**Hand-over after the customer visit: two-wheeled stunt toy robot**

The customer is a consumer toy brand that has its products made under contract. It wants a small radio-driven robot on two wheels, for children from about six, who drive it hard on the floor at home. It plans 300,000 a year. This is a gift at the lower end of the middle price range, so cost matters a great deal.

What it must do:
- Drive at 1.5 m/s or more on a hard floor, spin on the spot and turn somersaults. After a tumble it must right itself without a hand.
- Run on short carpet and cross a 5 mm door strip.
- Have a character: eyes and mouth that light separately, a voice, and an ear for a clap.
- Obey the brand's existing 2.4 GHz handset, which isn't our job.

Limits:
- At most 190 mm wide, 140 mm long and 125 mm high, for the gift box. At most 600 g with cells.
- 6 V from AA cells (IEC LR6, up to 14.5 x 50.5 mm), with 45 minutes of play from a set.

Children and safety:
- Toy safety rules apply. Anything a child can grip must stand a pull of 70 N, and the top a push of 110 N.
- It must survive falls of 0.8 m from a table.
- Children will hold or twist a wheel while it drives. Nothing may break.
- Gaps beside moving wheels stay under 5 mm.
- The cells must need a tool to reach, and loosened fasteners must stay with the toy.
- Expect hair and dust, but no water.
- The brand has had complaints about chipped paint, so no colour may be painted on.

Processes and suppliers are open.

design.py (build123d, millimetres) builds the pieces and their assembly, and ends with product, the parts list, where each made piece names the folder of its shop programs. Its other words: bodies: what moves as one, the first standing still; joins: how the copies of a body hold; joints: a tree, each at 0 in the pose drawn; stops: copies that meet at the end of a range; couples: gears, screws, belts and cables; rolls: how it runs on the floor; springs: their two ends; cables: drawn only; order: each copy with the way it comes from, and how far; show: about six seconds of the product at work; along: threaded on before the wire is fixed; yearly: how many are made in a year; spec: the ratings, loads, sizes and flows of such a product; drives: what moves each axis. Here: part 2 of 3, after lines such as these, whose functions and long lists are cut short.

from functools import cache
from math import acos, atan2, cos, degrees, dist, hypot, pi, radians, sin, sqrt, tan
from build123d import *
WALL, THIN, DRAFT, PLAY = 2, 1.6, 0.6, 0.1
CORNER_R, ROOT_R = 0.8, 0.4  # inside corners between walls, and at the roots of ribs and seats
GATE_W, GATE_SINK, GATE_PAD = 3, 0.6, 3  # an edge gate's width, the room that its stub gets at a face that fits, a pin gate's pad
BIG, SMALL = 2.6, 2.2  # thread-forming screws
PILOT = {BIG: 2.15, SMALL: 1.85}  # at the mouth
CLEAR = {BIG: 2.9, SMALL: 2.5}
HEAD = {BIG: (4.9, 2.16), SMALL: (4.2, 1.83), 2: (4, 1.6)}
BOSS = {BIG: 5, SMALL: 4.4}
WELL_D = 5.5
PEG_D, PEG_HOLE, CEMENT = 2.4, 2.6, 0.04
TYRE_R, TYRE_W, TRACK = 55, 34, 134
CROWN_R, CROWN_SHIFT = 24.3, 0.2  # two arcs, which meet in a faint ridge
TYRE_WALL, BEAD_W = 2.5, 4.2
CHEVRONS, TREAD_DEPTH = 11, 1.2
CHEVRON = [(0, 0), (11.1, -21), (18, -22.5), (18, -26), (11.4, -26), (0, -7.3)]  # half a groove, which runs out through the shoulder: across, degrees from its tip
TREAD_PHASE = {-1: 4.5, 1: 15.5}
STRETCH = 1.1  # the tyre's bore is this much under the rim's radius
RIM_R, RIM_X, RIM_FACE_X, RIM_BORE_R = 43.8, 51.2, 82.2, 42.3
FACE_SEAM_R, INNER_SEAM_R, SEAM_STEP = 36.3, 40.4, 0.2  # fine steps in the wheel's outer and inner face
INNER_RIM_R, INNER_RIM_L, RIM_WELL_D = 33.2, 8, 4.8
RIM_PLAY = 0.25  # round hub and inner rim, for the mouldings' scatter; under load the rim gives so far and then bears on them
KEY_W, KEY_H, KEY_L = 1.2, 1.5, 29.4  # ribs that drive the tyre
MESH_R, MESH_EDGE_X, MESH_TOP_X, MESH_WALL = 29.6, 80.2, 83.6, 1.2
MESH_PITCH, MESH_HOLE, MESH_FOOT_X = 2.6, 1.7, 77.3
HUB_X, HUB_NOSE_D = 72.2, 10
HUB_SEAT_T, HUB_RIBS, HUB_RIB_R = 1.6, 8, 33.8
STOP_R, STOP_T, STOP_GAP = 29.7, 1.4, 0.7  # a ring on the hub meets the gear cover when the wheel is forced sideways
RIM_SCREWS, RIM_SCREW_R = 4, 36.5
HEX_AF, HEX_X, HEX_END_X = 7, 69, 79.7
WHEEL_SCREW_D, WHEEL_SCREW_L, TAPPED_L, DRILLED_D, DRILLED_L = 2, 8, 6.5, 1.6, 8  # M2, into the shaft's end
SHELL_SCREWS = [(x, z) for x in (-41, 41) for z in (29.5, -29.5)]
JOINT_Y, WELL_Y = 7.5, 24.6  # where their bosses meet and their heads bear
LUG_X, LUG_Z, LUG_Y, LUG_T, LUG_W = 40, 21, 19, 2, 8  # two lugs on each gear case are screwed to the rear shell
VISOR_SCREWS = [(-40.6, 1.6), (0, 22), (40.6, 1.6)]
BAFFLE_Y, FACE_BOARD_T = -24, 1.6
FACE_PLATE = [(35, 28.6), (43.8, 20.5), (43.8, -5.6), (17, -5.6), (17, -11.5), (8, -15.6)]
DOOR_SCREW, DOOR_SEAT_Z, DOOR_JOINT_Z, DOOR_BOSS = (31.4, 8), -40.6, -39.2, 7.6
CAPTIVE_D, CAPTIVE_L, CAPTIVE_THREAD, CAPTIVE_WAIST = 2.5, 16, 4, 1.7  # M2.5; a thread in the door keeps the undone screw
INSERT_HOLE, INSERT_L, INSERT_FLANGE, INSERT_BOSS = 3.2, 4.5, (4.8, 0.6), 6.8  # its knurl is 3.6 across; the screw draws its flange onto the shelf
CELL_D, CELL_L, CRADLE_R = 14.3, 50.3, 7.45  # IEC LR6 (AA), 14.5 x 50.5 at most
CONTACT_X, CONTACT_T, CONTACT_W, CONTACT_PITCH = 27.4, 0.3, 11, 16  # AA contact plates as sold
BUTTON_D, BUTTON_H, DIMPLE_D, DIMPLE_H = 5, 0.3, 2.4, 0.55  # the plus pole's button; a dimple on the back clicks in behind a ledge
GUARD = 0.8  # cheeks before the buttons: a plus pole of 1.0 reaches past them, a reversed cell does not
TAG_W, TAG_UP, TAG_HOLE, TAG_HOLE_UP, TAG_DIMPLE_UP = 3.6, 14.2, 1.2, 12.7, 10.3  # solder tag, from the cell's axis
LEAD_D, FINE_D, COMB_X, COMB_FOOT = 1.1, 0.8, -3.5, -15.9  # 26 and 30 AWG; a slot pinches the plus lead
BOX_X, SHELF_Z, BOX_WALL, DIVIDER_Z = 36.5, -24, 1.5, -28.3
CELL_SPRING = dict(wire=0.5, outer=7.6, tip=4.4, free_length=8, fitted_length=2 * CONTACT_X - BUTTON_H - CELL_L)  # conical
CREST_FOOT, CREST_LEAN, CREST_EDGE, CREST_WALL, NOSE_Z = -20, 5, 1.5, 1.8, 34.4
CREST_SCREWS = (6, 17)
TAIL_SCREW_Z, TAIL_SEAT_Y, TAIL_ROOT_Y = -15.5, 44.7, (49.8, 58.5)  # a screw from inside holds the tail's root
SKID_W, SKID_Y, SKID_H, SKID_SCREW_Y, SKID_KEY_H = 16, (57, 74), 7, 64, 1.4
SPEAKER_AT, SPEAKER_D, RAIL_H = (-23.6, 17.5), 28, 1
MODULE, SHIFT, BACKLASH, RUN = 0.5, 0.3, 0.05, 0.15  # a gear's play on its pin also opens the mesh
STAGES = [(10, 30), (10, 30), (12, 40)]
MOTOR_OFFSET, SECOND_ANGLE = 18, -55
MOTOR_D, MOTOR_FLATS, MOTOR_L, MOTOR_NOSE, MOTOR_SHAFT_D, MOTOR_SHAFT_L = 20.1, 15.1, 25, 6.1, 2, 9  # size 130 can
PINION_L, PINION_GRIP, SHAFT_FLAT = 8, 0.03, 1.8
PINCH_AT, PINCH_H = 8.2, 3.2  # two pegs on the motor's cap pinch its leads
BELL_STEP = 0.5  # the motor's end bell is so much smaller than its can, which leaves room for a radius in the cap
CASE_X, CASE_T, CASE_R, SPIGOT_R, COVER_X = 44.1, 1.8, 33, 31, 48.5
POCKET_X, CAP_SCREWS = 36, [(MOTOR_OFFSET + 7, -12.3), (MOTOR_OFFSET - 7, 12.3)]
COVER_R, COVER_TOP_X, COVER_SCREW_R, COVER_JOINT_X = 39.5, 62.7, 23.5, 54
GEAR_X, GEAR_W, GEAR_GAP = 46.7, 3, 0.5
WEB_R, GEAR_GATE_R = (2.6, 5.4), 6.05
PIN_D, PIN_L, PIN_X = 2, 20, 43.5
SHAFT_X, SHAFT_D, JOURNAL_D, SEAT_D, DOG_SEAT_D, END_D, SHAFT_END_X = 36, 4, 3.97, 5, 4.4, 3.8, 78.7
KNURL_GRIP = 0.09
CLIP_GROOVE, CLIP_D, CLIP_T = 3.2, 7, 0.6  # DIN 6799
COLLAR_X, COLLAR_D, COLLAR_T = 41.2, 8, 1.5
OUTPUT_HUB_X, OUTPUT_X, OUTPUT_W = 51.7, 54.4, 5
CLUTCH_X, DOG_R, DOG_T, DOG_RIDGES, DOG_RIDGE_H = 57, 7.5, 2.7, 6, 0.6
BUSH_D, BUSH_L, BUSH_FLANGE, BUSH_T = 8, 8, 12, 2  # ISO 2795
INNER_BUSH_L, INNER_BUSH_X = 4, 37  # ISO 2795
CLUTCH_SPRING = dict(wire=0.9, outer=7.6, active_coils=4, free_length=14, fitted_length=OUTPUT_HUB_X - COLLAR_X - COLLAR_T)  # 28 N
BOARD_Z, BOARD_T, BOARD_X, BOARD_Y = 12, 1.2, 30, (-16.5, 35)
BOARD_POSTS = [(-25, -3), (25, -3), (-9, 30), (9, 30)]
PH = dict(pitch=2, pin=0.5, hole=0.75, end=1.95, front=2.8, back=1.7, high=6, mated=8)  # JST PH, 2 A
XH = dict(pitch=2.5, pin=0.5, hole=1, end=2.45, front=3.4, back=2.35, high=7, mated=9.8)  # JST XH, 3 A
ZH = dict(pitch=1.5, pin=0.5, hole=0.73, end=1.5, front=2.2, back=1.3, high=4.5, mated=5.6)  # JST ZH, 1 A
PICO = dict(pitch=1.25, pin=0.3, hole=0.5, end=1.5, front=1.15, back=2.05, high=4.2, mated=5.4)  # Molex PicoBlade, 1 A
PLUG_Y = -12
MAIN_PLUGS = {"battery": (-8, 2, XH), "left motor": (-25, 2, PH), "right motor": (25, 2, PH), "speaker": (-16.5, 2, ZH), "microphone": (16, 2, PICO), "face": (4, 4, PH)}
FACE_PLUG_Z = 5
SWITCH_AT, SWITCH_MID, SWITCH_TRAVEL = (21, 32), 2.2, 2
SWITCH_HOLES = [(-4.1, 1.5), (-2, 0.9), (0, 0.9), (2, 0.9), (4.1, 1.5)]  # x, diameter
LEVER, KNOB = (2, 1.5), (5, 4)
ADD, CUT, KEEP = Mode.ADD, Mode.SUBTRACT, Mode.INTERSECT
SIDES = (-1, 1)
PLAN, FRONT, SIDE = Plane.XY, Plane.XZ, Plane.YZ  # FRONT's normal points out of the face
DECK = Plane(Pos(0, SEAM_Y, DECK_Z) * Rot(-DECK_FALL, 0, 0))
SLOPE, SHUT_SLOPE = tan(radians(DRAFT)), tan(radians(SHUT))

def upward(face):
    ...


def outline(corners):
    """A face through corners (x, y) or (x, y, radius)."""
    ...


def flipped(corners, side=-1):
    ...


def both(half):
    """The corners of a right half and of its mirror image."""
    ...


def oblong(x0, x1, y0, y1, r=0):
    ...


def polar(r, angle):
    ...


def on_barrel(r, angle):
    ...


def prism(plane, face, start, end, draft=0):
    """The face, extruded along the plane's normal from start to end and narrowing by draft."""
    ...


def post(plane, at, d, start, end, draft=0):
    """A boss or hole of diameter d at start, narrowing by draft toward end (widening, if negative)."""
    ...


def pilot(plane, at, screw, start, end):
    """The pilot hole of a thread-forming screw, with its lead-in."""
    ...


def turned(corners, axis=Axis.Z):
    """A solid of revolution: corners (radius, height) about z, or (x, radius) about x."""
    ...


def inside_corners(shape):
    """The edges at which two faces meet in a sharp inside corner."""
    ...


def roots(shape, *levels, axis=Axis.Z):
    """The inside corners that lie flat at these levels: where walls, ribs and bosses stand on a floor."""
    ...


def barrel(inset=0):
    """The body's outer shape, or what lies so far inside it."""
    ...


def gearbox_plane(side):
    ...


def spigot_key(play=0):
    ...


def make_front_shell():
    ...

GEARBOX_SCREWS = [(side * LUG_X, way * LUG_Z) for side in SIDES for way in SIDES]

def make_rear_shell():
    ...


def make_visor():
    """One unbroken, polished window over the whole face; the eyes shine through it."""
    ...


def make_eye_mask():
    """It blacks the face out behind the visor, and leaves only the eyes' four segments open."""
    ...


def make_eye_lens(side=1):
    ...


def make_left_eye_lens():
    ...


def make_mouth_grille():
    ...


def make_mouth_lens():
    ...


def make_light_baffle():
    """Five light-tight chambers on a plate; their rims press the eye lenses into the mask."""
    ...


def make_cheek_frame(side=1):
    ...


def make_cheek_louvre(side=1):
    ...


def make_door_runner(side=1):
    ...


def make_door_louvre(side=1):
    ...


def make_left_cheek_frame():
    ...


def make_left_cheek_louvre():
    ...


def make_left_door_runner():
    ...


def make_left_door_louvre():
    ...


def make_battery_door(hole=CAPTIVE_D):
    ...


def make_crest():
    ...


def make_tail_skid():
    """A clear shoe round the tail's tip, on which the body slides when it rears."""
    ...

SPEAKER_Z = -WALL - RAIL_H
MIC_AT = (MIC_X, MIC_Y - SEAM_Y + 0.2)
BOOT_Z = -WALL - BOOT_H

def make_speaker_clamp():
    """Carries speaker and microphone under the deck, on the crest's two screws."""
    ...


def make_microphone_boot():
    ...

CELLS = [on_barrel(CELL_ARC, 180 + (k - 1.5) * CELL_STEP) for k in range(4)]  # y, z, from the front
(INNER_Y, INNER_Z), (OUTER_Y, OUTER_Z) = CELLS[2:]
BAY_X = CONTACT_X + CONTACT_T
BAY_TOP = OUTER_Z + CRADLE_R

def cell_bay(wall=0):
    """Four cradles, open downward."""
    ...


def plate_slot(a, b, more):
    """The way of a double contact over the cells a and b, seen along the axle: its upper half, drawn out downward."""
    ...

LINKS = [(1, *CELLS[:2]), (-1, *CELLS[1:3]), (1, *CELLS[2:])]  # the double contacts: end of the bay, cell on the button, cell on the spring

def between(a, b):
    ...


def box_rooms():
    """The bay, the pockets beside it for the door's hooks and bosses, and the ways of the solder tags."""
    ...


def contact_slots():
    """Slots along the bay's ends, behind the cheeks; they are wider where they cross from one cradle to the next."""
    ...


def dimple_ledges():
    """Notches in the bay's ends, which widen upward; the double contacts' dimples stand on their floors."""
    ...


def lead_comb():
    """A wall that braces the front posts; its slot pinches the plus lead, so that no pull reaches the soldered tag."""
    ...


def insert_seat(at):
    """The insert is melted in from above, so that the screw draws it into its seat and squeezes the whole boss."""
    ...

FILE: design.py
def make_battery_box():
    w, far = CONTACT_W / 2, OUTER_Y + CRADLE_R + 1
    # at each end, the cheeks that hold the contacts' edges: y from, y to, bottom
    outer, inner = (OUTER_Y + w - 1.3, far, OUTER_Z - 5), INNER_Z - 3
    cheeks = {-1: [outer, (INNER_Y + w - 1.3, OUTER_Y - w + 1.3, inner)], 1: [outer, (w - 1.3 - INNER_Y, INNER_Y - w + 1.3, inner)]}
    with BuildPart() as box:
        add(prism(PLAN, oblong(-BOX_X - 0.2, BOX_X + 0.2, -40, 40), -46, SHELF_Z, DRAFT))
        add(cell_bay(BOX_WALL))
        add([post(PLAN, at, BOSS[SMALL] + 0.2, BOARD_Z, SHELF_Z - 0.5, -DRAFT) for at in BOARD_POSTS])
        add(lead_comb())
        fillet(inside_corners(box.part).filter_by(lambda e: e.length > 2 and e.center().Z > SHELF_Z - 0.1), CORNER_R)
        add([prism(SIDE, plate_slot(a, b, BOX_WALL), BAY_X - 2.4, BAY_X + 1.2) for side, a, b in LINKS if side > 0])  # roofs over the tilted contacts
        add(box_rooms(), mode=CUT)
        for side in SIDES:
            span = lambda a, b: sorted((side * a, side * b))
            for half in SIDES:
                across = lambda a, b: sorted((half * a, half * b))
                for y0, y1, foot in cheeks[side]:
                    add(prism(PLAN, oblong(*span(CONTACT_X - BUTTON_H - GUARD - 0.05, BAY_X + 1), *across(y0, y1)), BAY_TOP, foot, DRAFT) & cell_bay(0.7))
            at = (side * DOOR_SCREW[0], DOOR_SCREW[1])
            add(post(PLAN, at, INSERT_BOSS, DOOR_JOINT_Z, SHELF_Z - 0.5, -DRAFT))
            add(prism(PLAN, oblong(*span(DOOR_SCREW[0], BOX_X - 1), at[1] - 1.8, at[1] + 1.8), SHELF_Z - 0.5, DOOR_JOINT_Z, DRAFT))
            add([insert_seat(at), post(PLAN, at, CAPTIVE_D + 0.6, DOOR_JOINT_Z, SHELF_Z - INSERT_L, DRAFT)], mode=CUT)
            sx, sz = SHELL_SCREWS[-1]
            lug = outline([(JOINT_Y - THIN - 15 * SLOPE, sz - 15), (JOINT_Y - THIN + 3 * SLOPE, sz + 3), (JOINT_Y - 3 * SLOPE, sz + 3), (JOINT_Y + 15 * SLOPE, sz - 15)])
            fork = [(BOX_X - 1, sz - 15), (CASE_X - 0.1, sz - 15), (CASE_X - 0.4, sz + 3), (sx + 1.5, sz + 3), (sx + 1.4, sz - 1.4, 1.3), (sx - 1.4, sz - 1.4, 1.3), (sx - 1.5, sz + 3), (BOX_X - 1, sz + 3)]
            add(prism(SIDE, lug, -50, 50) & prism(FRONT, outline(flipped(fork, side)), -20, 20))
        for slot in contact_slots():
            add(slot, mode=CUT)
        add(dimple_ledges(), mode=CUT)
        add([pilot(PLAN, at, SMALL, BOARD_Z, BOARD_Z - 7.5) for at in BOARD_POSTS], mode=CUT)
        add(barrel(WALL), mode=KEEP)
        fillet(inside_corners(box.part).filter_by(lambda e: abs(e.center().X) > BOX_X and e.length > 10), CORNER_R)  # the lugs' roots
    return box.part


def make_spring(spring):
    foot, tip, wire, length = spring["outer"] / 2, spring.get("tip", spring["outer"]) / 2, spring["wire"], spring["fitted_length"]
    with BuildPart() as coil:
        add(turned([(foot, 0), (foot - wire, 0), (tip - wire, length), (tip, length)]))
    return coil.part


def make_clutch_spring():
    return make_spring(CLUTCH_SPRING)


# ---------------------------------------------------------------- gearbox

CENTRES = [MODULE * (a + b) / 2 for a, b in STAGES]
RATIO = STAGES[0][1] * STAGES[1][1] * STAGES[2][1] / (STAGES[0][0] * STAGES[1][0] * STAGES[2][0])
MOTOR_AT = (MOTOR_OFFSET, 0)
SECOND_AT = polar(CENTRES[2], SECOND_ANGLE)
FLOOR_X = CASE_X + CASE_T
SECOND_X = GEAR_X + GEAR_W + GATE_SINK + 2 * PLAY  # its gate's stub clears the first gear
FIRST_END_X = SECOND_X + GEAR_W + 0.2
SECOND_END_X = OUTPUT_X + OUTPUT_W + 0.3
COVER_SCREWS = [polar(COVER_SCREW_R, 30 + 120 * k) for k in range(3)]


def bearing(a, b):
    return degrees(atan2(b[1] - a[1], b[0] - a[0]))


FIRST_AT = tuple(Vector(MOTOR_AT) + Vector(polar(CENTRES[0], bearing(MOTOR_AT, SECOND_AT) + degrees(acos(dist(MOTOR_AT, SECOND_AT) / 2 / CENTRES[0])))))[:2]


def meshed(wheel_at, wheel_turn, pinion_at, stage):
    """How a pinion is turned so that a gap of it faces the wheel's tooth."""
    way = bearing(wheel_at, pinion_at)
    return way + 180 + 180 / stage[0] - (wheel_turn - way) * stage[1] / stage[0]


SECOND_TURN = meshed((0, 0), 0, SECOND_AT, STAGES[2])
FIRST_TURN = meshed(SECOND_AT, SECOND_TURN, FIRST_AT, STAGES[1])
PINION_TURN = meshed(FIRST_AT, FIRST_TURN, MOTOR_AT, STAGES[0])


@cache
def gear_face(teeth):
    """Involute teeth of 20 degrees; pinions are shifted out, wheels in."""
    shift = SHIFT if teeth < 17 else -SHIFT
    pitch, pressure = MODULE * teeth / 2, radians(20)
    base, root, tip = pitch * cos(pressure), pitch + MODULE * (shift - 1.25), pitch + MODULE * (shift + 0.95)
    involute = lambda r: tan(acos(base / r)) - acos(base / r)
    half = lambda r: degrees((MODULE * (pi / 2 + 2 * shift * tan(pressure)) - BACKLASH) / (2 * pitch) + involute(pitch) - involute(max(r, base)))
    start = max(base, root)
    edges = []
    for k in range(teeth):
        a, after = 360 * k / teeth, 360 * (k + 1) / teeth
        for way in SIDES:
            edges.append(Edge.make_three_point_arc(*(polar(r, a + way * half(r)) for r in (start, (start + tip) / 2, tip))))
            if start > root:
                edges.append(Edge.make_line(polar(root, a + way * half(root)), polar(start, a + way * half(root))))
        edges.append(Edge.make_line(polar(tip, a - half(tip)), polar(tip, a + half(tip))))
        edges.append(Edge.make_line(polar(root, a + half(root)), polar(root, after - half(root))))
    return upward(Face(Wire.combine(edges)[0]))


PINION_X = GEAR_X - GEAR_GAP


def beyond_flat(start, end):
    return prism(PLAN, oblong(SHAFT_FLAT - MOTOR_SHAFT_D / 2, MOTOR_SHAFT_D, -MOTOR_SHAFT_D, MOTOR_SHAFT_D), start, end)


def make_motor_pinion():
    """A light press fit, driven by the shaft's flat; its closed end stops on the shaft's tip and takes a central gate, so that no weld line runs along the wall."""
    r, depth = (MOTOR_SHAFT_D - PINION_GRIP) / 2, CASE_X + MOTOR_SHAFT_L - PINION_X
    with BuildPart() as pinion:
        extrude(gear_face(STAGES[0][0]), PINION_L)
        add(turned([(0, 0), (r + 0.2, 0), (r, 0.3), (r, depth), (0, depth)]) - beyond_flat(0.6, depth), mode=CUT)  # a ground core pin holds the bore to 0.02
    return pinion.part


def web():
    """A ring sunk into a wheel's underside, which evens its walls."""
    r0, r1 = WEB_R
    return turned([(r0, 0), (r1, 0), (r1 - 0.2, 1.4), (r0 + 0.2, 1.4)])


def make_first_gear():
    with BuildPart() as gear:
        extrude(gear_face(STAGES[0][1]), GEAR_W)
        extrude(gear_face(STAGES[1][0]), FIRST_END_X - GEAR_X)
        add(web(), mode=CUT)
        Hole((PIN_D + RUN) / 2)
    return gear.part


def make_second_gear():
    with BuildPart() as gear:
        extrude(gear_face(STAGES[1][1]), GEAR_W)
        extrude(gear_face(STAGES[2][0]), SECOND_END_X - SECOND_X)
        add(web(), mode=CUT)
        Hole((PIN_D + RUN) / 2)
    return gear.part


def clutch_ridges(z, play=0):
    """Ridges with flanks of 45 degrees, which ride out of their grooves when the wheel is forced with three times the motor's stall torque."""
    h = DOG_RIDGE_H
    ridge = prism(SIDE, outline([(-h - 0.2, z), (h + 0.2, z), (0.2, z - h), (-0.2, z - h)]), 4.5 - play, DOG_R - 0.3 + play)
    return [Rot(0, 0, 360 * k / DOG_RIDGES) * ridge for k in range(DOG_RIDGES)]


def make_output_gear():
    z, floor = OUTPUT_X - OUTPUT_HUB_X, CLUTCH_X - OUTPUT_HUB_X
    with BuildPart() as gear:
        add(prism(PLAN, gear_face(STAGES[2][1]), z, z + OUTPUT_W))
        add(post(PLAN, (0, 0), COLLAR_D, z, 0, DRAFT))
        add(post(PLAN, (0, 0), 2 * DOG_R + 0.5, floor, z + OUTPUT_W, -DRAFT), mode=CUT)  # the dog lies inside the teeth
        add(clutch_ridges(floor, 0.2), mode=CUT)
        Hole((SEAT_D + RUN) / 2)
    return gear.part


def make_clutch_dog():
    with BuildPart() as dog:
        add(post(PLAN, (0, 0), 2 * DOG_R, 0, DOG_T))
        add(clutch_ridges(0))
        Hole((DOG_SEAT_D - KNURL_GRIP) / 2)  # pressed on the shaft's knurl up to its shoulder; the E-clip behind it takes the spring's thrust
    return dog.part


CLIP_X = CLUTCH_X + DOG_T


def shaft_corners(journal=JOURNAL_D):
    """Radius and height, from the inner end: journal, collar, the gear's seat, the dog's knurled seat, journal, knurled end."""
    j, s, d, e, c = journal / 2, SEAT_D / 2, DOG_SEAT_D / 2, END_D / 2, COLLAR_D / 2
    steps = [(0, SHAFT_X), (j - 0.3, SHAFT_X), (j, SHAFT_X + 0.3), (j, COLLAR_X), (c - 0.2, COLLAR_X), (c, COLLAR_X + 0.2), (c, COLLAR_X + COLLAR_T - 0.2),
             (c - 0.2, COLLAR_X + COLLAR_T), (s, COLLAR_X + COLLAR_T), (s, CLUTCH_X), (d, CLUTCH_X), (d, CLIP_X - 0.4), (j, CLIP_X), (j, HEX_X - 0.4), (e, HEX_X),
             (e, SHAFT_END_X - 0.4), (e - 0.2, SHAFT_END_X), (0, SHAFT_END_X)]
    return [(r, z - SHAFT_X) for r, z in steps]


def make_wheel_shaft():
    end, groove = SHAFT_END_X - SHAFT_X, CLIP_X - SHAFT_X
    tapped, drilled = WHEEL_SCREW_D / 2, DRILLED_D / 2
    with BuildPart() as shaft:
        add(turned(shaft_corners()))
        add(turned([(r, groove + z) for r, z in ((CLIP_GROOVE / 2, 0), (SEAT_D, 0), (SEAT_D, CLIP_T + 0.05), (CLIP_GROOVE / 2, CLIP_T + 0.05))]), mode=CUT)
        add(turned([(0, end), (tapped, end), (tapped, end - TAPPED_L), (drilled, end - TAPPED_L), (drilled, end - DRILLED_L), (0, end - DRILLED_L - 0.3 * DRILLED_D)]), mode=CUT)
    return shaft.part


def hexagon(af):
    return outline([polar(af / sqrt(3), 60 * k) for k in range(6)])


def hexagon_bore():
    r, depth = (END_D - KNURL_GRIP) / 2, SHAFT_END_X - HEX_X
    return turned([(0, 0), (r + 0.3, 0), (r, 0.3), (r, depth), (0, depth)])


def make_drive_hexagon():
    """Pressed on the shaft's knurl; the wheel screw clamps its floor and the hub's against the shaft's end."""
    length = HEX_END_X - HEX_X
    with BuildPart() as drive:
        add(prism(PLAN, hexagon(HEX_AF), 0, length, DRAFT))
        chamfer(drive.faces().sort_by(Axis.Z)[-1].edges(), 0.4)
        add(hexagon_bore(), mode=CUT)
        Hole(WHEEL_SCREW_D / 2 + PLAY)
    return drive.part


def motor_section(more=0, at=MOTOR_AT):
    with BuildSketch() as section:
        with Locations(at):
            Circle(MOTOR_D / 2 + more)
            Rectangle(40, MOTOR_FLATS + 2 * more, mode=KEEP)
    return upward(section.face())


def case_pockets():
    """What is sunk into the gear case from the gears' side, below its floor."""
    r, cup, hole, floor = BUSH_D / 2, COLLAR_D / 2 + 0.7, SHAFT_D / 2 + 0.4, INNER_BUSH_X + INNER_BUSH_L - 0.4
    seat = turned([(0, SHAFT_X - 0.5), (hole, SHAFT_X - 0.5), (hole + 0.05, INNER_BUSH_X), (r - 0.03, INNER_BUSH_X), (r - 0.03, floor - 0.8), (r + 0.3, floor),
                   (cup - 0.1, floor), (cup, FLOOR_X), (0, FLOOR_X)])
    lead = post(PLAN, SECOND_AT, PIN_D + 0.04, GEAR_X - PLAY, SECOND_X, -DRAFT)  # through the second gear's tall post
    return [seat, *(post(PLAN, at, PIN_D - 0.03, GEAR_X, PIN_X) for at in (FIRST_AT, SECOND_AT)), lead]


def case_lug(at):
    """A fork that stands in from the floor and lies on a boss of the rear shell."""
    slot = outline([(at - CLEAR[BIG] / 2, LUG_X + CLEAR[BIG] / 2, 1.3), (at + CLEAR[BIG] / 2, LUG_X + CLEAR[BIG] / 2, 1.3), (at + CLEAR[BIG] / 2 + PLAY, LUG_X - 4), (at - CLEAR[BIG] / 2 - PLAY, LUG_X - 4)])
    fork = outline([(at - LUG_W / 2, CASE_X), (at + LUG_W / 2, CASE_X), (at + LUG_W / 2 - 0.2, LUG_X - 2.8, 1), (at - LUG_W / 2 + 0.2, LUG_X - 2.8, 1)]) - slot
    faces = prism(PLAN, oblong(LUG_Y - 0.02, LUG_Y + LUG_T + 0.02, at - LUG_W, at + LUG_W), CASE_X, LUG_X - 3, DRAFT)
    return prism(SIDE, upward(fork.face()), 0, CASE_R) & faces


def motor_wall():
    """What stands round the motor's pocket, with the bosses of its cap and a web to the bush's boss."""
    with BuildPart() as wall:
        with BuildSketch(PLAN.offset(CASE_X)) as plan:
            add([motor_section(THIN + 0.15), oblong(3, MOTOR_OFFSET, -3, 3)])
            add([oblong(x - 2.2, x + 2.2, *sorted((y, y / 2))) for x, y in CAP_SCREWS])
            with Locations(*CAP_SCREWS):
                Circle(BOSS[BIG] / 2 + 0.3)
            fillet(plan.vertices(), CORNER_R)
        extrude(amount=POCKET_X - CASE_X)
        draft(wall.faces().sort_by(Axis.Z)[1:-1], Plane((0, 0, CASE_X), z_dir=(0, 0, -1)), DRAFT)
    return wall.part


def make_gear_case():
    inner, grip = SPIGOT_R - WALL, SPIGOT_R + PLAY + 0.02
    crush_rib = prism(PLAN, outline([(SPIGOT_R - 0.5, -1.6), (grip, -0.6), (grip, 0.6), (SPIGOT_R - 0.5, 1.6)]), FLOOR_X, COVER_X - 0.2)  # the shells close on these
    with BuildPart() as case:
        add(turned([(0, CASE_X), (CASE_R, CASE_X), (CASE_R, FLOOR_X), (SPIGOT_R, FLOOR_X), (SPIGOT_R - 0.04, COVER_X), (inner + 1, COVER_X),
                    (inner + 0.98, COVER_X + 1), (inner + 0.8, COVER_X + 1.3), (inner + 0.05, COVER_X + 1.3), (inner, FLOOR_X, CORNER_R), (0, FLOOR_X)]))
        add(prism(PLAN, spigot_key(), FLOOR_X, COVER_X - 0.2, DRAFT))
        add([Rot(0, 0, angle) * crush_rib for angle in (-135, -60, -30, 30, 60, 135)])
        add(post(PLAN, (0, 0), COLLAR_D + 4.6, CASE_X, COLLAR_X - 2, DRAFT))
        add(post(PLAN, (0, 0), BUSH_D + 3.2, COLLAR_X - 2, SHAFT_X - 0.5, DRAFT))
        add(motor_wall())
        add([post(PLAN, at, BOSS[BIG] + 0.2, FLOOR_X, COVER_JOINT_X, DRAFT) for at in COVER_SCREWS])
        fillet(roots(case.part, FLOOR_X).filter_by(lambda e: e.is_closed), CORNER_R)
        fillet(roots(case.part, CASE_X), ROOT_R)
        add([case_lug(way * LUG_Z) for way in SIDES])
        fillet(roots(case.part, CASE_X).filter_by(Axis.Y), ROOT_R)
        for at in (FIRST_AT, SECOND_AT):
            add([post(PLAN, at, 4.6, CASE_X, PIN_X - 1.3), post(PLAN, at, 4.2, FLOOR_X, GEAR_X - PLAY)])
        add(post(PLAN, SECOND_AT, 4, GEAR_X - PLAY, SECOND_X - PLAY, DRAFT))
        pocket = prism(PLAN, motor_section(0.14), POCKET_X, CASE_X, DRAFT)
        add(pocket.fillet(CORNER_R, pocket.edges().group_by(Axis.Z)[-1]), mode=CUT)
        add(post(PLAN, MOTOR_AT, MOTOR_NOSE + PLAY, CASE_X, FLOOR_X), mode=CUT)
        add(case_pockets(), mode=CUT)
        add([pilot(PLAN, at, BIG, POCKET_X, CASE_X) for at in CAP_SCREWS], mode=CUT)
        add([pilot(PLAN, at, BIG, COVER_JOINT_X, FLOOR_X) for at in COVER_SCREWS], mode=CUT)
    return case.part


def cap_room():
    back = CASE_X - MOTOR_L
    windows = [prism(PLAN, oblong(MOTOR_OFFSET + x - 1.4, MOTOR_OFFSET + x + 1.4, -2.2, 2.2, 0.8), back, back - THIN) for x in (-6.6, 6.6)]
    room = prism(PLAN, motor_section(0.24), POCKET_X, back, DRAFT)
    return [room.fillet(BELL_STEP, room.edges().group_by(Axis.Z)[0]), post(PLAN, MOTOR_AT, MOTOR_NOSE + 2 * PLAY, back, back - THIN), *windows]


def make_motor_cap():
    back = CASE_X - MOTOR_L
    cup = prism(PLAN, motor_section(THIN + 0.1), POCKET_X, back - THIN, DRAFT)
    ears = [outline([(x - 3.4, y / 3), (x + 3.4, y / 3), (x + 3.2, y * 1.26, 3), (x - 3.2, y * 1.26, 3)]) for x, y in CAP_SCREWS]
    with BuildPart() as cap:
        add([cup, post(PLAN, MOTOR_AT, 2 * MOTOR_D, POCKET_X, POCKET_X - THIN)])
        fillet(roots(cap.part, POCKET_X - THIN), BELL_STEP)
        add([prism(PLAN, ear, POCKET_X, back) for ear in ears], mode=KEEP)
        add(cup)
        fillet(cap.edges().group_by(Axis.Z)[0], BELL_STEP + THIN)
        add([prism(PLAN, oblong(PINCH_AT - 1, PINCH_AT + 1, *sorted((way * LEAD_D / 2, way * 2.4))), back - 1, back - THIN - PINCH_H, DRAFT) for way in SIDES])
        add(cap_room(), mode=CUT)
        add([post(PLAN, at, CLEAR[BIG], POCKET_X, POCKET_X - THIN) for at in CAP_SCREWS], mode=CUT)
    return cap.part


def cover_room():
    return post(PLAN, (0, 0), 2 * (SPIGOT_R - 1) + PLAY, COVER_X, COVER_TOP_X, DRAFT)


def cover_wells():
    return [post(PLAN, at, WELL_D, COVER_JOINT_X + THIN, COVER_TOP_X + 2, -DRAFT) for at in COVER_SCREWS]


BUSH_END_X = COVER_TOP_X + BUSH_L - BUSH_T
PIN_POSTS = [(FIRST_AT, FIRST_END_X + 0.2), (SECOND_AT, SECOND_END_X + 0.2)]  # place, foot


def pin_holes():
    """The case sets the pins; these holes back their free ends, with room for the two mouldings' scatter."""
    return [post(PLAN, at, PIN_D + RUN, PIN_X + PIN_L + 0.3, foot, -DRAFT).fuse(post(PLAN, at, PIN_D + 0.7, foot, foot + 0.4, 45)) for at, foot in PIN_POSTS]


def bush_seat():
    """A chamfer and a taper lead the bush to its press fit, which lies at the wheel's end."""
    r = BUSH_D / 2
    return turned([(0, COVER_TOP_X), (r + 0.5, COVER_TOP_X), (r + 0.03, COVER_TOP_X + 0.5), (r - 0.03, BUSH_END_X - 2.9), (r - 0.03, BUSH_END_X), (0, BUSH_END_X)])


def make_gear_cover():
    """Closes the gears in. Its flange is the body's dark end ring; with the case's floor it traps the shells' ends."""
    top = COVER_TOP_X + THIN
    with BuildPart() as cover:
        add(post(PLAN, (0, 0), 2 * COVER_R, COVER_X, COVER_X + THIN - 0.2))
        add(post(PLAN, (0, 0), 2 * (SPIGOT_R - 1 + THIN), COVER_X, top, DRAFT))
        fillet(cover.faces().sort_by(Axis.Z)[-1].edges(), 1.2)
        add(post(PLAN, (0, 0), BUSH_D + 3.6, top, BUSH_END_X, DRAFT))
        add([Rot(0, 0, 90 + 120 * k) * prism(PLAN, oblong(BUSH_D / 2, STOP_R - 2.5, -0.6, 0.6), top, top + 2.6, DRAFT) for k in range(3)])
        fillet(roots(cover.part, top), ROOT_R)
        add(cover_room(), mode=CUT)
        add([post(PLAN, at, WELL_D + 2.6, COVER_JOINT_X, COVER_TOP_X, -DRAFT) for at in COVER_SCREWS])
        for at, foot in PIN_POSTS:
            add([post(PLAN, at, 4.4, foot, COVER_TOP_X, -DRAFT), post(PLAN, at, 4.6, top, top + THIN)])
        add(post(PLAN, MOTOR_AT, PEG_D, PINION_X + PINION_L + GEAR_GAP, COVER_TOP_X, -DRAFT))  # keeps the motor's pinion from walking out of mesh
        fillet(roots(cover.part, COVER_X + THIN - 0.2, COVER_TOP_X), CORNER_R)
        add([*pin_holes(), *cover_wells()], mode=CUT)
        add([post(PLAN, at, CLEAR[BIG], COVER_JOINT_X, top) for at in COVER_SCREWS], mode=CUT)
        add(bush_seat(), mode=CUT)
    return cover.part


# ---------------------------------------------------------------- wheel


def tread_radius(x, inset=0):
    return TYRE_R - CROWN_R + sqrt((CROWN_R - inset) ** 2 - (x + CROWN_SHIFT) ** 2)


def crown(inset, half):
    """What lies so far under the tread, as a solid of revolution."""
    with BuildSketch() as section:
        with BuildLine():
            arcs = [ThreePointArc(*((tread_radius(x, inset), side * x) for x in (0, half / 2, half))) for side in SIDES]
            Polyline(arcs[1] @ 1, (0, half), (0, -half), arcs[0] @ 1)
        make_face()
    return Solid.revolve(FRONT * section.face(), 360, Axis.Z).rotate(Axis.Z, 3)


def rim_keys(play, middle):
    half = KEY_L / 2 + play
    key = prism(PLAN, oblong(RIM_R - STRETCH - 0.2, RIM_R + KEY_H + play, -KEY_W / 2 - 0.25 - play, KEY_W / 2 + 0.25 + play), middle - half, middle + half, 0 if play else DRAFT)
    return [Rot(0, 0, 360 * k / CHEVRONS) * key for k in range(CHEVRONS)]


@cache
def tyre_room():
    half = TYRE_W / 2 - BEAD_W
    with BuildPart() as room:
        add(crown(TYRE_WALL, half))
        add([post(PLAN, (0, 0), 2 * (RIM_R - STRETCH), side * half, side * TYRE_W, -2) for side in SIDES])
        add(rim_keys(PLAY, 0))
    return room.part


def chevron():
    """What cuts one groove; its flanks stand square to the tread."""
    middle = CHEVRON[3][1] / 2

    def corner(x, angle, height):
        centre = Vector(polar(TYRE_R - CROWN_R, angle - middle))
        way = Vector(*polar(tread_radius(abs(x)), angle - middle), x) - centre
        return centre + way * ((height - centre.X) / way.X)

    sections = [Wire.make_polygon([corner(x, angle, height) for x, angle in both(CHEVRON)]) for height in (TYRE_R - 10.6, TYRE_R + 2)]
    return Solid.make_loft(sections, ruled=True).rotate(Axis.Z, middle)


def make_tyre():
    flank = TYRE_W / 2 - 0.8  # the side walls lean in toward the beads
    groove, floor = chevron(), crown(TREAD_DEPTH, TYRE_W / 2 + 2)
    with BuildPart() as tyre:
        add(crown(0, TYRE_W / 2 + 1))
        add(turned([(0, -flank), (RIM_R - 1.4, -flank), (TYRE_R + 1, -flank - 2), (TYRE_R + 1, flank + 2), (RIM_R - 1.4, flank), (0, flank)]), mode=KEEP)
        fillet([e for e in tyre.edges().filter_by(GeomType.CIRCLE) if RIM_R < e.radius < TYRE_R - 1], 0.8)
        add([Rot(0, 0, 360 * k / CHEVRONS) * groove - floor for k in range(CHEVRONS)], mode=CUT)
        add(tyre_room(), mode=CUT)
    return tyre.part


RIM_SCREWS_AT = [polar(RIM_SCREW_R, 45 + 360 * k / RIM_SCREWS) for k in range(RIM_SCREWS)]
MESH_FLANGE_X = MESH_FOOT_X + MESH_WALL
KEY_X = (TRACK - KEY_L) / 2


def rim_bore(x):
    return RIM_BORE_R - (x - RIM_X) * SLOPE


HUB_R = rim_bore(HUB_X + THIN) - RIM_PLAY  # the hub's edge lies in the rim's bore and carries it


def rim_room():
    top = RIM_FACE_X - THIN
    return turned([(0, RIM_X), (RIM_BORE_R + 0.3, RIM_X), (rim_bore(RIM_X + 0.5), RIM_X + 0.5), (rim_bore(top), top, 0.8), (RIM_R - 4, top - 0.6), (MESH_R + 2.4, MESH_FLANGE_X),
                   (MESH_R + 2 * PLAY, MESH_FLANGE_X), (MESH_R + 2 * PLAY, MESH_EDGE_X), (0, MESH_EDGE_X)])


def make_rim():
    face_r, foot, dish = RIM_R - KEY_L * SLOPE / 2, HUB_X + THIN, RIM_FACE_X - 1
    brace = prism(PLAN, oblong(RIM_SCREW_R + 1.5, RIM_R - 1, -0.55, 0.55), RIM_FACE_X - 1.4, foot, DRAFT)  # with the ring, it takes a drop off the bosses
    with BuildPart() as rim:
        add(turned([(0, RIM_X), (RIM_R - 0.1, RIM_X), (RIM_R + 0.15, KEY_X), (face_r, RIM_FACE_X, 0.8), (RIM_R - 3, RIM_FACE_X, 2), (RIM_R - 4.4, RIM_FACE_X - 0.7),
                    (FACE_SEAM_R, dish), (FACE_SEAM_R - PLAY, dish - SEAM_STEP), (MESH_R, MESH_EDGE_X), (0, MESH_EDGE_X)]))
        add(rim_keys(0, TRACK / 2))
        add(rim_room(), mode=CUT)
        add([post(PLAN, at, BOSS[SMALL], foot, MESH_EDGE_X - 0.2, -DRAFT) for at in RIM_SCREWS_AT])
        add(turned([(RIM_SCREW_R - 0.5, foot), (RIM_SCREW_R + 0.5, foot), (RIM_SCREW_R + 0.57, MESH_EDGE_X - 0.3), (RIM_SCREW_R - 0.57, MESH_EDGE_X - 0.3)]))
        add([Rot(0, 0, bearing((0, 0), at)) * brace for at in RIM_SCREWS_AT])
        add([pilot(PLAN, at, SMALL, foot, MESH_EDGE_X - 0.8) for at in RIM_SCREWS_AT], mode=CUT)
    return rim.part


def inner_rim_wells():
    return [post(PLAN, at, RIM_WELL_D, HUB_X - THIN, RIM_X, -DRAFT) for at in RIM_SCREWS_AT]

def make_inner_rim():
    """The wheel's pale inner flange: a ring of channel section that keeps the rim's open edge round. Its four legs stand on the hub, under the rim's screws."""
    web, lip, step, r = RIM_X + WALL + SEAM_STEP, RIM_X + INNER_RIM_L, RIM_X + SEAM_STEP, INNER_RIM_R
    seat = lambda x: rim_bore(x) - RIM_PLAY
    section = [(r, step), (INNER_SEAM_R - PLAY, step), (INNER_SEAM_R, RIM_X), (seat(RIM_X), RIM_X), (seat(lip - 0.5), lip - 0.5), (seat(lip) - 0.3, lip), (seat(lip) - 1.4, lip),
               (seat(lip) - 1.6, web, 0.5), (r + 1.7, web, 0.5), (r + 1.5, lip), (r + 0.1, lip)]
    with BuildPart() as ring:
        add(turned(section))
        add([post(PLAN, at, RIM_WELL_D + 3, step, HUB_X, DRAFT) for at in RIM_SCREWS_AT])
        add([Rot(0, 0, bearing((0, 0), at)) * prism(PLAN, oblong(RIM_SCREW_R, RIM_BORE_R - 1, -1.5, 1.5), web - 0.5, lip, DRAFT) for at in RIM_SCREWS_AT])
        add(post(PLAN, (RIM_SCREW_R, 0), GATE_PAD, step, RIM_X, 30))  # behind the gear cover's flange
        add(inner_rim_wells(), mode=CUT)
        add([post(PLAN, at, CLEAR[SMALL], HUB_X - THIN, HUB_X) for at in RIM_SCREWS_AT], mode=CUT)
    return ring.part


def dome(inset):
    """The mesh cap's bulge, or what lies so far under it."""
    rise = MESH_TOP_X - MESH_EDGE_X
    r = (MESH_R**2 + rise**2) / (2 * rise)
    centre, edge = MESH_TOP_X - r, MESH_R - inset
    at = lambda x: (x, centre + sqrt((r - inset) ** 2 - x * x))
    with BuildSketch() as section:
        with BuildLine():
            arc = ThreePointArc(at(HUB_NOSE_D / 2 - 1), at(edge / 2), at(edge))
            Polyline(arc @ 1, (edge, MESH_FOOT_X), (0, MESH_FOOT_X), (0, (arc @ 0).Y), arc @ 0)
        make_face()
    return Solid.revolve(FRONT * section.face(), 360, Axis.Z)


def mesh_holes():
    rows = range(-14, 15)
    places = [(MESH_PITCH * (i + j % 2 / 2), MESH_PITCH * sqrt(3) / 2 * (j + 0.5)) for i in rows for j in rows]
    return [post(PLAN, at, MESH_HOLE, MESH_FLANGE_X, MESH_TOP_X + 1) for at in places if HUB_NOSE_D / 2 + 1.9 < hypot(*at) < MESH_R - MESH_WALL - MESH_HOLE / 2 - 0.1]


def make_mesh_cap():
    with BuildPart() as cap:
        add(dome(0))
        add(post(PLAN, (0, 0), 2 * MESH_R + 4, MESH_FOOT_X, MESH_FLANGE_X))
        add(dome(MESH_WALL), mode=CUT)
        add([post(PLAN, (0, 0), HUB_NOSE_D + 2 * PLAY, MESH_FOOT_X, MESH_TOP_X + 1), *mesh_holes()], mode=CUT)
    return cap.part


def hub_socket():
    return prism(PLAN, hexagon(HEX_AF + RUN), HEX_X, HEX_END_X, DRAFT)


def make_wheel_hub():
    top, seat, stop, t = HUB_X + THIN, HEX_END_X + HUB_SEAT_T, COVER_TOP_X + THIN + STOP_GAP, STOP_T / 2
    slope = outline([(0, top), (HUB_R, top), (HUB_R, MESH_FOOT_X), (MESH_R - 3, MESH_FOOT_X), (0, seat)])
    rib = prism(PLAN, oblong(4, HUB_RIB_R, -0.65, 0.65), top, seat, DRAFT) & prism(FRONT, slope, -1, 1)
    with BuildPart() as hub:
        add(post(PLAN, (0, 0), 2 * HUB_R, HUB_X, top))
        chamfer(hub.edges().filter_by(GeomType.CIRCLE).sort_by(Axis.Z)[-1], 0.3)
        add(turned([(STOP_R - t, HUB_X), (STOP_R + t, HUB_X), (STOP_R + t - 0.1, stop), (STOP_R - t + 0.1, stop)]))
        add(post(PLAN, (0, 0), HUB_NOSE_D + 1.2, HUB_X, HEX_X + 1 + GATE_SINK, DRAFT))  # it stops short of the hexagon's gate
        add(post(PLAN, (0, 0), HUB_NOSE_D + 1.2, top, seat, DRAFT))
        add(post(PLAN, (0, 0), HUB_NOSE_D, seat, MESH_TOP_X - 0.3))
        add([Rot(0, 0, 360 * k / HUB_RIBS) * rib for k in range(HUB_RIBS)])
        fillet(roots(hub.part, HUB_X), CORNER_R)
        fillet(inside_corners(hub.part).filter_by(lambda e: top - 0.01 < e.center().Z < seat - 1), ROOT_R)
        add(prism(PLAN, oblong(HUB_R - GATE_SINK, HUB_R + 1, -10, 10), HUB_X, top, -DRAFT), mode=CUT)
        add(hub_socket(), mode=CUT)
        add([post(PLAN, (0, 0), HUB_NOSE_D - 3, seat, MESH_TOP_X), post(PLAN, (0, 0), WHEEL_SCREW_D + 2 * PLAY, HEX_END_X, seat)], mode=CUT)
        add([post(PLAN, at, CLEAR[SMALL], HUB_X, top) for at in RIM_SCREWS_AT], mode=CUT)
    return hub.part


# ---------------------------------------------------------------- boards and switch cap


def plug_pins(x, y, ways, series=PH):
    return [(x + series["pitch"] * (k - (ways - 1) / 2), y) for k in range(ways)]


def main_board_corners():
    return both([(BOARD_X, BOARD_Y[0], 2), (BOARD_X, BOARD_Y[1], 2)])


def make_main_board():
    with BuildPart() as board:
        extrude(outline(main_board_corners()), BOARD_T)
        with Locations(*BOARD_POSTS):
            Hole(CLEAR[SMALL] / 2)
        for x, ways, series in MAIN_PLUGS.values():
            with Locations(*plug_pins(x, PLUG_Y, ways, series)):
                Hole(series["hole"] / 2)
        for x, d in SWITCH_HOLES:
            with Locations((SWITCH_AT[0] + x, SWITCH_AT[1])):
                Hole(d / 2)
    return board.part


def face_board_corners():
    return both([(*at, 1) for at in FACE_PLATE])


def make_face_board():
    with BuildPart() as board:
        extrude(outline(face_board_corners()), FACE_BOARD_T)
        with Locations(*VISOR_SCREWS):
            Hole(CLEAR[SMALL] / 2)
        with Locations(*plug_pins(0, FACE_PLUG_Z, 4)):
            Hole(PH["hole"] / 2)
    return board.part


def lever_socket():
    a, b = LEVER
    return prism(PLAN, oblong(0.02 - a / 2, a / 2 - 0.02, 0.02 - b / 2, b / 2 - 0.02), 0, 5.8)  # pressed on the lever


def make_switch_cap():
    w, h = KNOB
    with BuildPart() as cap:
        add(prism(PLAN, oblong(-w - 1, w + 1, -h / 2 - 1.4, h / 2 + 1.4, 1), 0, 1.2))
        add(prism(PLAN, oblong(-w / 2, w / 2, -h / 2, h / 2, 1), 1.2, 7.4, DRAFT))
        fillet(cap.faces().sort_by(Axis.Z)[-1].edges(), 0.5)
        add(lever_socket(), mode=CUT)
    return cap.part


# ---------------------------------------------------------------- bought parts


def make_screw(d, length):
    across, high = HEAD[d]
    tip = [(0.1 * d, -length), (d / 2, 0.8 * d - length)] if d in PILOT else [(0.38 * d, -length), (d / 2, 0.12 * d - length)]
    with BuildPart() as screw:
        add(turned([(0, -length), *tip, (d / 2, 0), (across / 2, 0), (across / 2, 0.55 * high), (0.34 * across, high), (0, high)]))
        with Locations((0, 0, high)):
            Box(d, 0.5, high, mode=CUT)
            Box(0.5, d, high, mode=CUT)
    return screw.part


def make_captive_screw():
    r, waist, tip = CAPTIVE_D / 2, CAPTIVE_WAIST / 2, -CAPTIVE_L
    with BuildPart() as screw:
        add(turned([(0, tip), (r - 0.3, tip), (r, tip + 0.3), (r, tip + CAPTIVE_THREAD), (waist, tip + CAPTIVE_THREAD + 0.3), (waist, 0), (2.5, 0), (2.5, 0.9), (1.45, 2.1), (0, 2.1)]))
        with Locations((0, 0, 2.1)):
            Box(CAPTIVE_D, 0.5, 2.1, mode=CUT)
            Box(0.5, CAPTIVE_D, 2.1, mode=CUT)
    return screw.part


def make_insert():
    with BuildPart() as insert:
        add(post(PLAN, (0, 0), INSERT_HOLE, 0, -INSERT_L))  # without the knurl's crests, which are melted 0.2 into the boss
        add(post(PLAN, (0, 0), INSERT_FLANGE[0], 0, INSERT_FLANGE[1]))
        Hole(CAPTIVE_D / 2)
    return insert.part


def make_clip():
    with BuildPart() as clip:
        with BuildSketch():
            Circle(CLIP_D / 2)
            Circle(CLIP_GROOVE / 2, mode=CUT)
            add(outline(both([(0.42 * CLIP_GROOVE, 0), (0.42 * CLIP_GROOVE, 1.4), (1.7, CLIP_D / 2)])), mode=CUT)
        extrude(amount=CLIP_T)
    return clip.part


def dimple(at):
    return post(PLAN, at, DIMPLE_D, 0, -DIMPLE_H, 35)


def button(at):
    return post(PLAN, at, BUTTON_D, CONTACT_T, CONTACT_T + BUTTON_H, 45)


def make_end_contact():
    w = CONTACT_W / 2
    with BuildPart() as contact:
        extrude(outline(both([(w, -w, 1), (w, w, 0.3), (TAG_W / 2, w), (TAG_W / 2, TAG_UP, 1)])), CONTACT_T)
        with Locations((0, TAG_HOLE_UP)):
            Hole(TAG_HOLE / 2)
        add(dimple((0, TAG_DIMPLE_UP)))
    return contact.part


def make_plus_contact():
    with BuildPart() as contact:
        add([make_end_contact(), button((0, 0))])
    return contact.part


def make_double_contact():
    with BuildPart() as contact:
        with BuildSketch():
            SlotCenterToCenter(CONTACT_PITCH, CONTACT_W)
        extrude(amount=CONTACT_T)
        add([button((-CONTACT_PITCH / 2, 0)), dimple((0, 0))])
    return contact.part


def make_cell_spring():
    return make_spring(CELL_SPRING)


def make_gear_pin():
    with BuildPart() as pin:
        add(post(PLAN, (0, 0), PIN_D, 0, PIN_L))
        chamfer(pin.edges().filter_by(GeomType.CIRCLE), 0.2)
    return pin.part


def make_bush():
    with BuildPart() as bush:
        add([post(PLAN, (0, 0), BUSH_D, 0, BUSH_T - BUSH_L), post(PLAN, (0, 0), BUSH_FLANGE, 0, BUSH_T)])
        Hole(SHAFT_D / 2)
        rims = bush.edges().filter_by(GeomType.CIRCLE).group_by(Axis.Z)
        chamfer(rims[0] + rims[-1], 0.2)
    return bush.part


def make_inner_bush():
    with BuildPart() as bush:
        add(post(PLAN, (0, 0), BUSH_D, 0, INNER_BUSH_L))
        Hole(SHAFT_D / 2)
        chamfer(bush.edges().filter_by(GeomType.CIRCLE), 0.3)
    return bush.part


TERMINAL_X = 6.6


def make_motor():
    with BuildPart() as motor:
        add(prism(PLAN, motor_section(0, (0, 0)), 0, 5 - MOTOR_L))
        fillet(motor.faces().sort_by(Axis.Z)[-1].edges(), 0.9)
        add(prism(PLAN, motor_section(-BELL_STEP, (0, 0)), 5 - MOTOR_L, -MOTOR_L))
        add(post(PLAN, (0, 0), MOTOR_NOSE, 1.6, -MOTOR_L - 1.5))
        add(post(PLAN, (0, 0), 2.04, 2, -2.6), mode=CUT)
        add([prism(PLAN, oblong(x - 0.2, x + 0.2, -1, 1), -MOTOR_L, -MOTOR_L - 3) for x in (-TERMINAL_X, TERMINAL_X)])
    return motor.part


def make_motor_shaft():
    with BuildPart() as shaft:
        add(post(PLAN, (0, 0), MOTOR_SHAFT_D, -2.5, MOTOR_SHAFT_L))
        chamfer(shaft.edges().group_by(Axis.Z)[-1], 0.15)
        add(beyond_flat(PINION_X - CASE_X, MOTOR_SHAFT_L), mode=CUT)
    return shaft.part


def make_cell():
    r = CELL_D / 2
    with BuildPart() as cell:
        add(turned([(0, 0), (r, 0, 0.5), (r, CELL_L - 1.2, 0.5), (2.55, CELL_L - 1.2), (2.55, CELL_L), (0, CELL_L)]))
    return cell.part


def make_speaker():
    """Gasket, cone, basket, magnet and solder tags."""
    r = SPEAKER_D / 2
    with BuildPart() as speaker:
        add(turned([(0, -1), (4.8, -1.8), (r - 2, -0.4), (r - 2, 0), (r, 0), (r, -1.1), (11.7, -1.1), (11.4, -3.1), (6.75, -3.1), (6.75, -5, 0.5), (0, -5)]))
        add(prism(PLAN, oblong(-2.6, 2.6, -10.7, -7.1), -3.1, -3.8))
    return speaker.part


def make_microphone():
    with BuildPart() as microphone:
        add([post(PLAN, (0, 0), 6, 0, 2.7), post(PLAN, (0, 0), 4.4, 2.7, 2.9)])
        add([post(PLAN, (x, 0), 1.3, 0, -0.2) for x in (-1.1, 1.1)])
    return microphone.part


def make_switch():
    with BuildPart() as switch:
        with Locations((0, 0, SWITCH_MID)):
            Box(8.6, 4.5, 2 * SWITCH_MID)
            with Locations((0, 2.25, 0)):
                Box(LEVER[0] + SWITCH_TRAVEL, 2, LEVER[1] + 0.1, mode=CUT)
        with Locations(*((x, 0, -1.2) for x, _ in SWITCH_HOLES)):
            Box(0.5, 0.5, 4)
    return switch.part


def make_switch_lever():
    with BuildPart() as lever:
        with Locations((SWITCH_TRAVEL / 2, 3.775, SWITCH_MID)):
            Box(LEVER[0], 4.95, LEVER[1])
    return lever.part


def socket_half(ways, series):
    return series["pitch"] * (ways - 1) / 2 + series["end"]


def plug_body(ways, series):
    half, front, back = socket_half(ways, series) - 0.55, series["front"], series["back"]
    return outline(both([(half, 0.6 - front), (half, back - 0.6), (0.7, back - 0.6), (0.7, back)]))  # with its key


def make_socket(ways, series=PH):
    half = socket_half(ways, series)
    with BuildPart() as socket:
        add(prism(PLAN, oblong(-half, half, -series["front"], series["back"]), 0, series["high"]))
        add(prism(PLAN, plug_body(ways, series), 1.5, series["high"]), mode=CUT)
        with Locations(*((*at, -1.2) for at in plug_pins(0, 0, ways, series))):
            Box(series["pin"], series["pin"], 4)
    return socket.part


def make_plug(ways, series=PH):
    with BuildPart() as plug:
        add(prism(PLAN, plug_body(ways, series), 1.5, series["mated"]))
    return plug.part


# ---------------------------------------------------------------- places

AXLE = Pos(0, 0, TYRE_R)
ON_DECK = AXLE * DECK.location
ON_BOARD = AXLE * Pos(0, 0, BOARD_Z + BOARD_T)
ON_FACE_BOARD = AXLE * Pos(0, BAFFLE_Y + FACE_BOARD_T, 0) * FRONT.location
FACE_PLUG = ON_FACE_BOARD * Pos(0, FACE_PLUG_Z, 0) * Rot(0, 180, 0)
SWITCH = ON_BOARD * Pos(*SWITCH_AT)
SPEAKER = ON_DECK * Pos(*SPEAKER_AT, SPEAKER_Z)
MICROPHONE = ON_DECK * Pos(*MIC_AT, BOOT_Z + 0.2)
TWO_WAY = ["left motor", "right motor"]
PLUS_END = [1, -1, 1, -1]  # the side to which each cell's plus pole points


def gearbox(side, at=(0, 0), z=0, turn=0):
    return AXLE * gearbox_plane(side).location * Pos(*at, z) * Rot(0, 0, turn)


def wheel(side, at=(0, 0), z=0, way=None):
    return AXLE * Plane((0, 0, 0), x_dir=(0, *on_barrel(1, TREAD_PHASE[side])), z_dir=(way or side, 0, 0)).location * Pos(*at, z)


def in_bay(x, cell, way, toward=None):
    """At one end of a cell's cradle, with z along the axle."""
    return AXLE * Plane((x, *cell), x_dir=(0, *(toward or (way, 0))), z_dir=(way, 0, 0)).location


LINK_PLACES = [in_bay(side * BAY_X, between(a, b), -side, (b[0] - a[0], b[1] - a[1])) for side, a, b in LINKS]
SPRING_PLACES = [in_bay(-CONTACT_X, CELLS[0], 1), *(place * Pos(CONTACT_PITCH / 2, 0, CONTACT_T) for place in LINK_PLACES)]


def main_plug(name):
    return ON_BOARD * Pos(MAIN_PLUGS[name][0], PLUG_Y)


DOWN = Rot(180, 0, 0)  # turns a screw round

if __name__ == "__main__":
    tyre, rim, inner_rim, mesh_cap, hub = make_tyre(), make_rim(), make_inner_rim(), make_mesh_cap(), make_wheel_hub()
    case, cover, motor_cap, motor, motor_shaft = make_gear_case(), make_gear_cover(), make_motor_cap(), make_motor(), make_motor_shaft()
    pinion, first_gear, second_gear, output_gear = make_motor_pinion(), make_first_gear(), make_second_gear(), make_output_gear()
    dog, clutch_spring, shaft, drive_hexagon = make_clutch_dog(), make_clutch_spring(), make_wheel_shaft(), make_drive_hexagon()
    pin, bush, inner_bush, cell, cell_spring = make_gear_pin(), make_bush(), make_inner_bush(), make_cell(), make_cell_spring()
    double_contact, insert, door_screw, clip = make_double_contact(), make_insert(), make_captive_screw(), make_clip()
    socket2, plug2, socket4, plug4 = make_socket(2), make_plug(2), make_socket(4), make_plug(4)
    shell_screw, crest_screw, screw = (make_screw(BIG, length) for length in (25, 13, 8))
    face_screw, rim_screw, small_screw = (make_screw(SMALL, length) for length in (9.5, 8, 6.5))
    wheel_screw = make_screw(WHEEL_SCREW_D, WHEEL_SCREW_L)
    assembly = Compound(children=[
        AXLE * make_rear_shell(),  # Rear shell-1
        AXLE * make_front_shell(),  # Front shell-1
        AXLE * make_visor(),  # Visor-1
        AXLE * make_eye_mask(),  # Eye mask-1
        AXLE * make_left_eye_lens(),  # Left eye lens-1
        AXLE * make_eye_lens(),  # Right eye lens-1
        AXLE * make_mouth_grille(),  # Mouth grille-1
        AXLE * make_mouth_lens(),  # Mouth lens-1
        AXLE * make_light_baffle(),  # Light baffle-1
        AXLE * make_left_cheek_frame(),  # Left cheek frame-1
        AXLE * make_cheek_frame(),  # Right cheek frame-1
        AXLE * make_left_cheek_louvre(),  # Left cheek louvre-1
        AXLE * make_cheek_louvre(),  # Right cheek louvre-1
        AXLE * make_battery_door(),  # Battery door-1
        AXLE * make_left_door_runner(),  # Left door runner-1
        AXLE * make_door_runner(),  # Right door runner-1
        AXLE * make_left_door_louvre(),  # Left door louvre-1
        AXLE * make_door_louvre(),  # Right door louvre-1
        ON_DECK * make_crest(),  # Crest-1
        ON_DECK * make_tail_skid(),  # Tail skid-1
        ON_DECK * make_speaker_clamp(),  # Speaker clamp-1
        SPEAKER * make_speaker(),  # Speaker-1
        ON_DECK * Pos(*MIC_AT, BOOT_Z) * make_microphone_boot(),  # Microphone boot-1
        MICROPHONE * make_microphone(),  # Microphone-1
        AXLE * make_battery_box(),  # Battery box-1
        in_bay(-BAY_X, CELLS[0], 1) * make_end_contact(),  # End contact-1
        in_bay(-BAY_X, CELLS[3], 1) * make_plus_contact(),  # Plus contact-1
        *[place * double_contact for place in LINK_PLACES],  # Double contact
        *[place * cell_spring for place in SPRING_PLACES],  # Cell spring
        *[in_bay(way * (CONTACT_X - BUTTON_H - CELL_L), at, way) * cell for at, way in zip(CELLS, PLUS_END)],  # Cell
        AXLE * Pos(0, 0, BOARD_Z) * make_main_board(),  # Main board-1
        ON_FACE_BOARD * make_face_board(),  # Face board-1
        SWITCH * make_switch(),  # Power switch-1
        SWITCH * make_switch_lever(),  # Switch lever-1
        SWITCH * Pos(SWITCH_TRAVEL / 2, BOARD_Y[1] - SWITCH_AT[1] + 0.4, SWITCH_MID) * Rot(-90, 0, 0) * make_switch_cap(),  # Switch cap-1
        main_plug("battery") * make_socket(2, XH),  # Battery socket-1
        main_plug("battery") * make_plug(2, XH),  # Battery plug-1
        main_plug("speaker") * make_socket(2, ZH),  # Speaker socket-1
        main_plug("speaker") * make_plug(2, ZH),  # Speaker plug-1
        main_plug("microphone") * make_socket(2, PICO),  # Microphone socket-1
        main_plug("microphone") * make_plug(2, PICO),  # Microphone plug-1
        *[main_plug(name) * socket2 for name in TWO_WAY],  # Two-way socket
        *[main_plug(name) * plug2 for name in TWO_WAY],  # Two-way plug
        *[place * socket4 for place in (main_plug("face"), FACE_PLUG)],  # Four-way socket
        *[place * plug4 for place in (main_plug("face"), FACE_PLUG)],  # Four-way plug
        *[gearbox(side) * case for side in SIDES],  # Gear case
        *[gearbox(side) * cover for side in SIDES],  # Gear cover
        *[gearbox(side) * motor_cap for side in SIDES],  # Motor cap
        *[gearbox(side, MOTOR_AT, CASE_X) * motor for side in SIDES],  # Motor
        *[gearbox(side, MOTOR_AT, CASE_X, PINION_TURN) * motor_shaft for side in SIDES],  # Motor shaft
        *[gearbox(side, MOTOR_AT, PINION_X, PINION_TURN) * pinion for side in SIDES],  # Motor pinion
        *[gearbox(side, FIRST_AT, GEAR_X, FIRST_TURN) * first_gear for side in SIDES],  # First gear
        *[gearbox(side, SECOND_AT, SECOND_X, SECOND_TURN) * second_gear for side in SIDES],  # Second gear
        *[gearbox(side, at, PIN_X) * pin for side in SIDES for at in (FIRST_AT, SECOND_AT)],  # Gear pin
        *[gearbox(side, z=OUTPUT_HUB_X) * output_gear for side in SIDES],  # Output gear
        *[gearbox(side, z=CLUTCH_X) * dog for side in SIDES],  # Clutch dog
        *[gearbox(side, z=CLIP_X) * clip for side in SIDES],  # Dog clip
        *[gearbox(side, z=COLLAR_X + COLLAR_T) * clutch_spring for side in SIDES],  # Clutch spring
        *[gearbox(side, z=SHAFT_X) * shaft for side in SIDES],  # Wheel shaft
        *[gearbox(side, z=COVER_TOP_X) * DOWN * bush for side in SIDES],  # Bush
        *[gearbox(side, z=INNER_BUSH_X) * inner_bush for side in SIDES],  # Inner bush
        *[wheel(side, z=HEX_X) * drive_hexagon for side in SIDES],  # Drive hexagon
        *[wheel(side) * hub for side in SIDES],  # Wheel hub
        *[wheel(side) * rim for side in SIDES],  # Rim
        *[wheel(side) * inner_rim for side in SIDES],  # Inner rim
        *[wheel(side) * mesh_cap for side in SIDES],  # Mesh cap
        *[wheel(side, z=side * TRACK / 2, way=1) * tyre for side in SIDES],  # Tyre
        *[wheel(side, z=HEX_END_X + HUB_SEAT_T) * wheel_screw for side in SIDES],  # Wheel screw
        *[wheel(side, at, HUB_X - THIN) * DOWN * rim_screw for side in SIDES for at in RIM_SCREWS_AT],  # Rim screw
        *[gearbox(side, at, COVER_JOINT_X + THIN) * screw for side in SIDES for at in COVER_SCREWS],  # Cover screw
        *[gearbox(side, at, POCKET_X - THIN) * DOWN * screw for side in SIDES for at in CAP_SCREWS],  # Motor screw
        *[AXLE * FRONT.location * Pos(*at, -WELL_Y) * DOWN * shell_screw for at in SHELL_SCREWS],  # Shell screw
        *[AXLE * FRONT.location * Pos(*at, -LUG_Y) * screw for at in GEARBOX_SCREWS],  # Gearbox screw
        *[ON_FACE_BOARD * Pos(*at) * DOWN * face_screw for at in VISOR_SCREWS],  # Face screw
        *[ON_BOARD * Pos(*at) * small_screw for at in BOARD_POSTS],  # Board screw
        *[ON_DECK * Pos(0, y, BOOT_Z - THIN) * DOWN * crest_screw for y in CREST_SCREWS],  # Crest screw
        ON_DECK * Pos(0, TAIL_SEAT_Y, TAIL_SCREW_Z) * Rot(90, 0, 0) * crest_screw,  # Tail screw-1
        ON_DECK * Pos(0, SKID_SCREW_Y, CREST_FOOT) * DOWN * small_screw,  # Skid screw-1
        *[AXLE * Pos(*at, SHELF_Z) * insert for at in both([DOOR_SCREW])],  # Door insert
        *[AXLE * Pos(*at, DOOR_SEAT_Z) * DOWN * door_screw for at in both([DOOR_SCREW])],  # Door screw
    ])
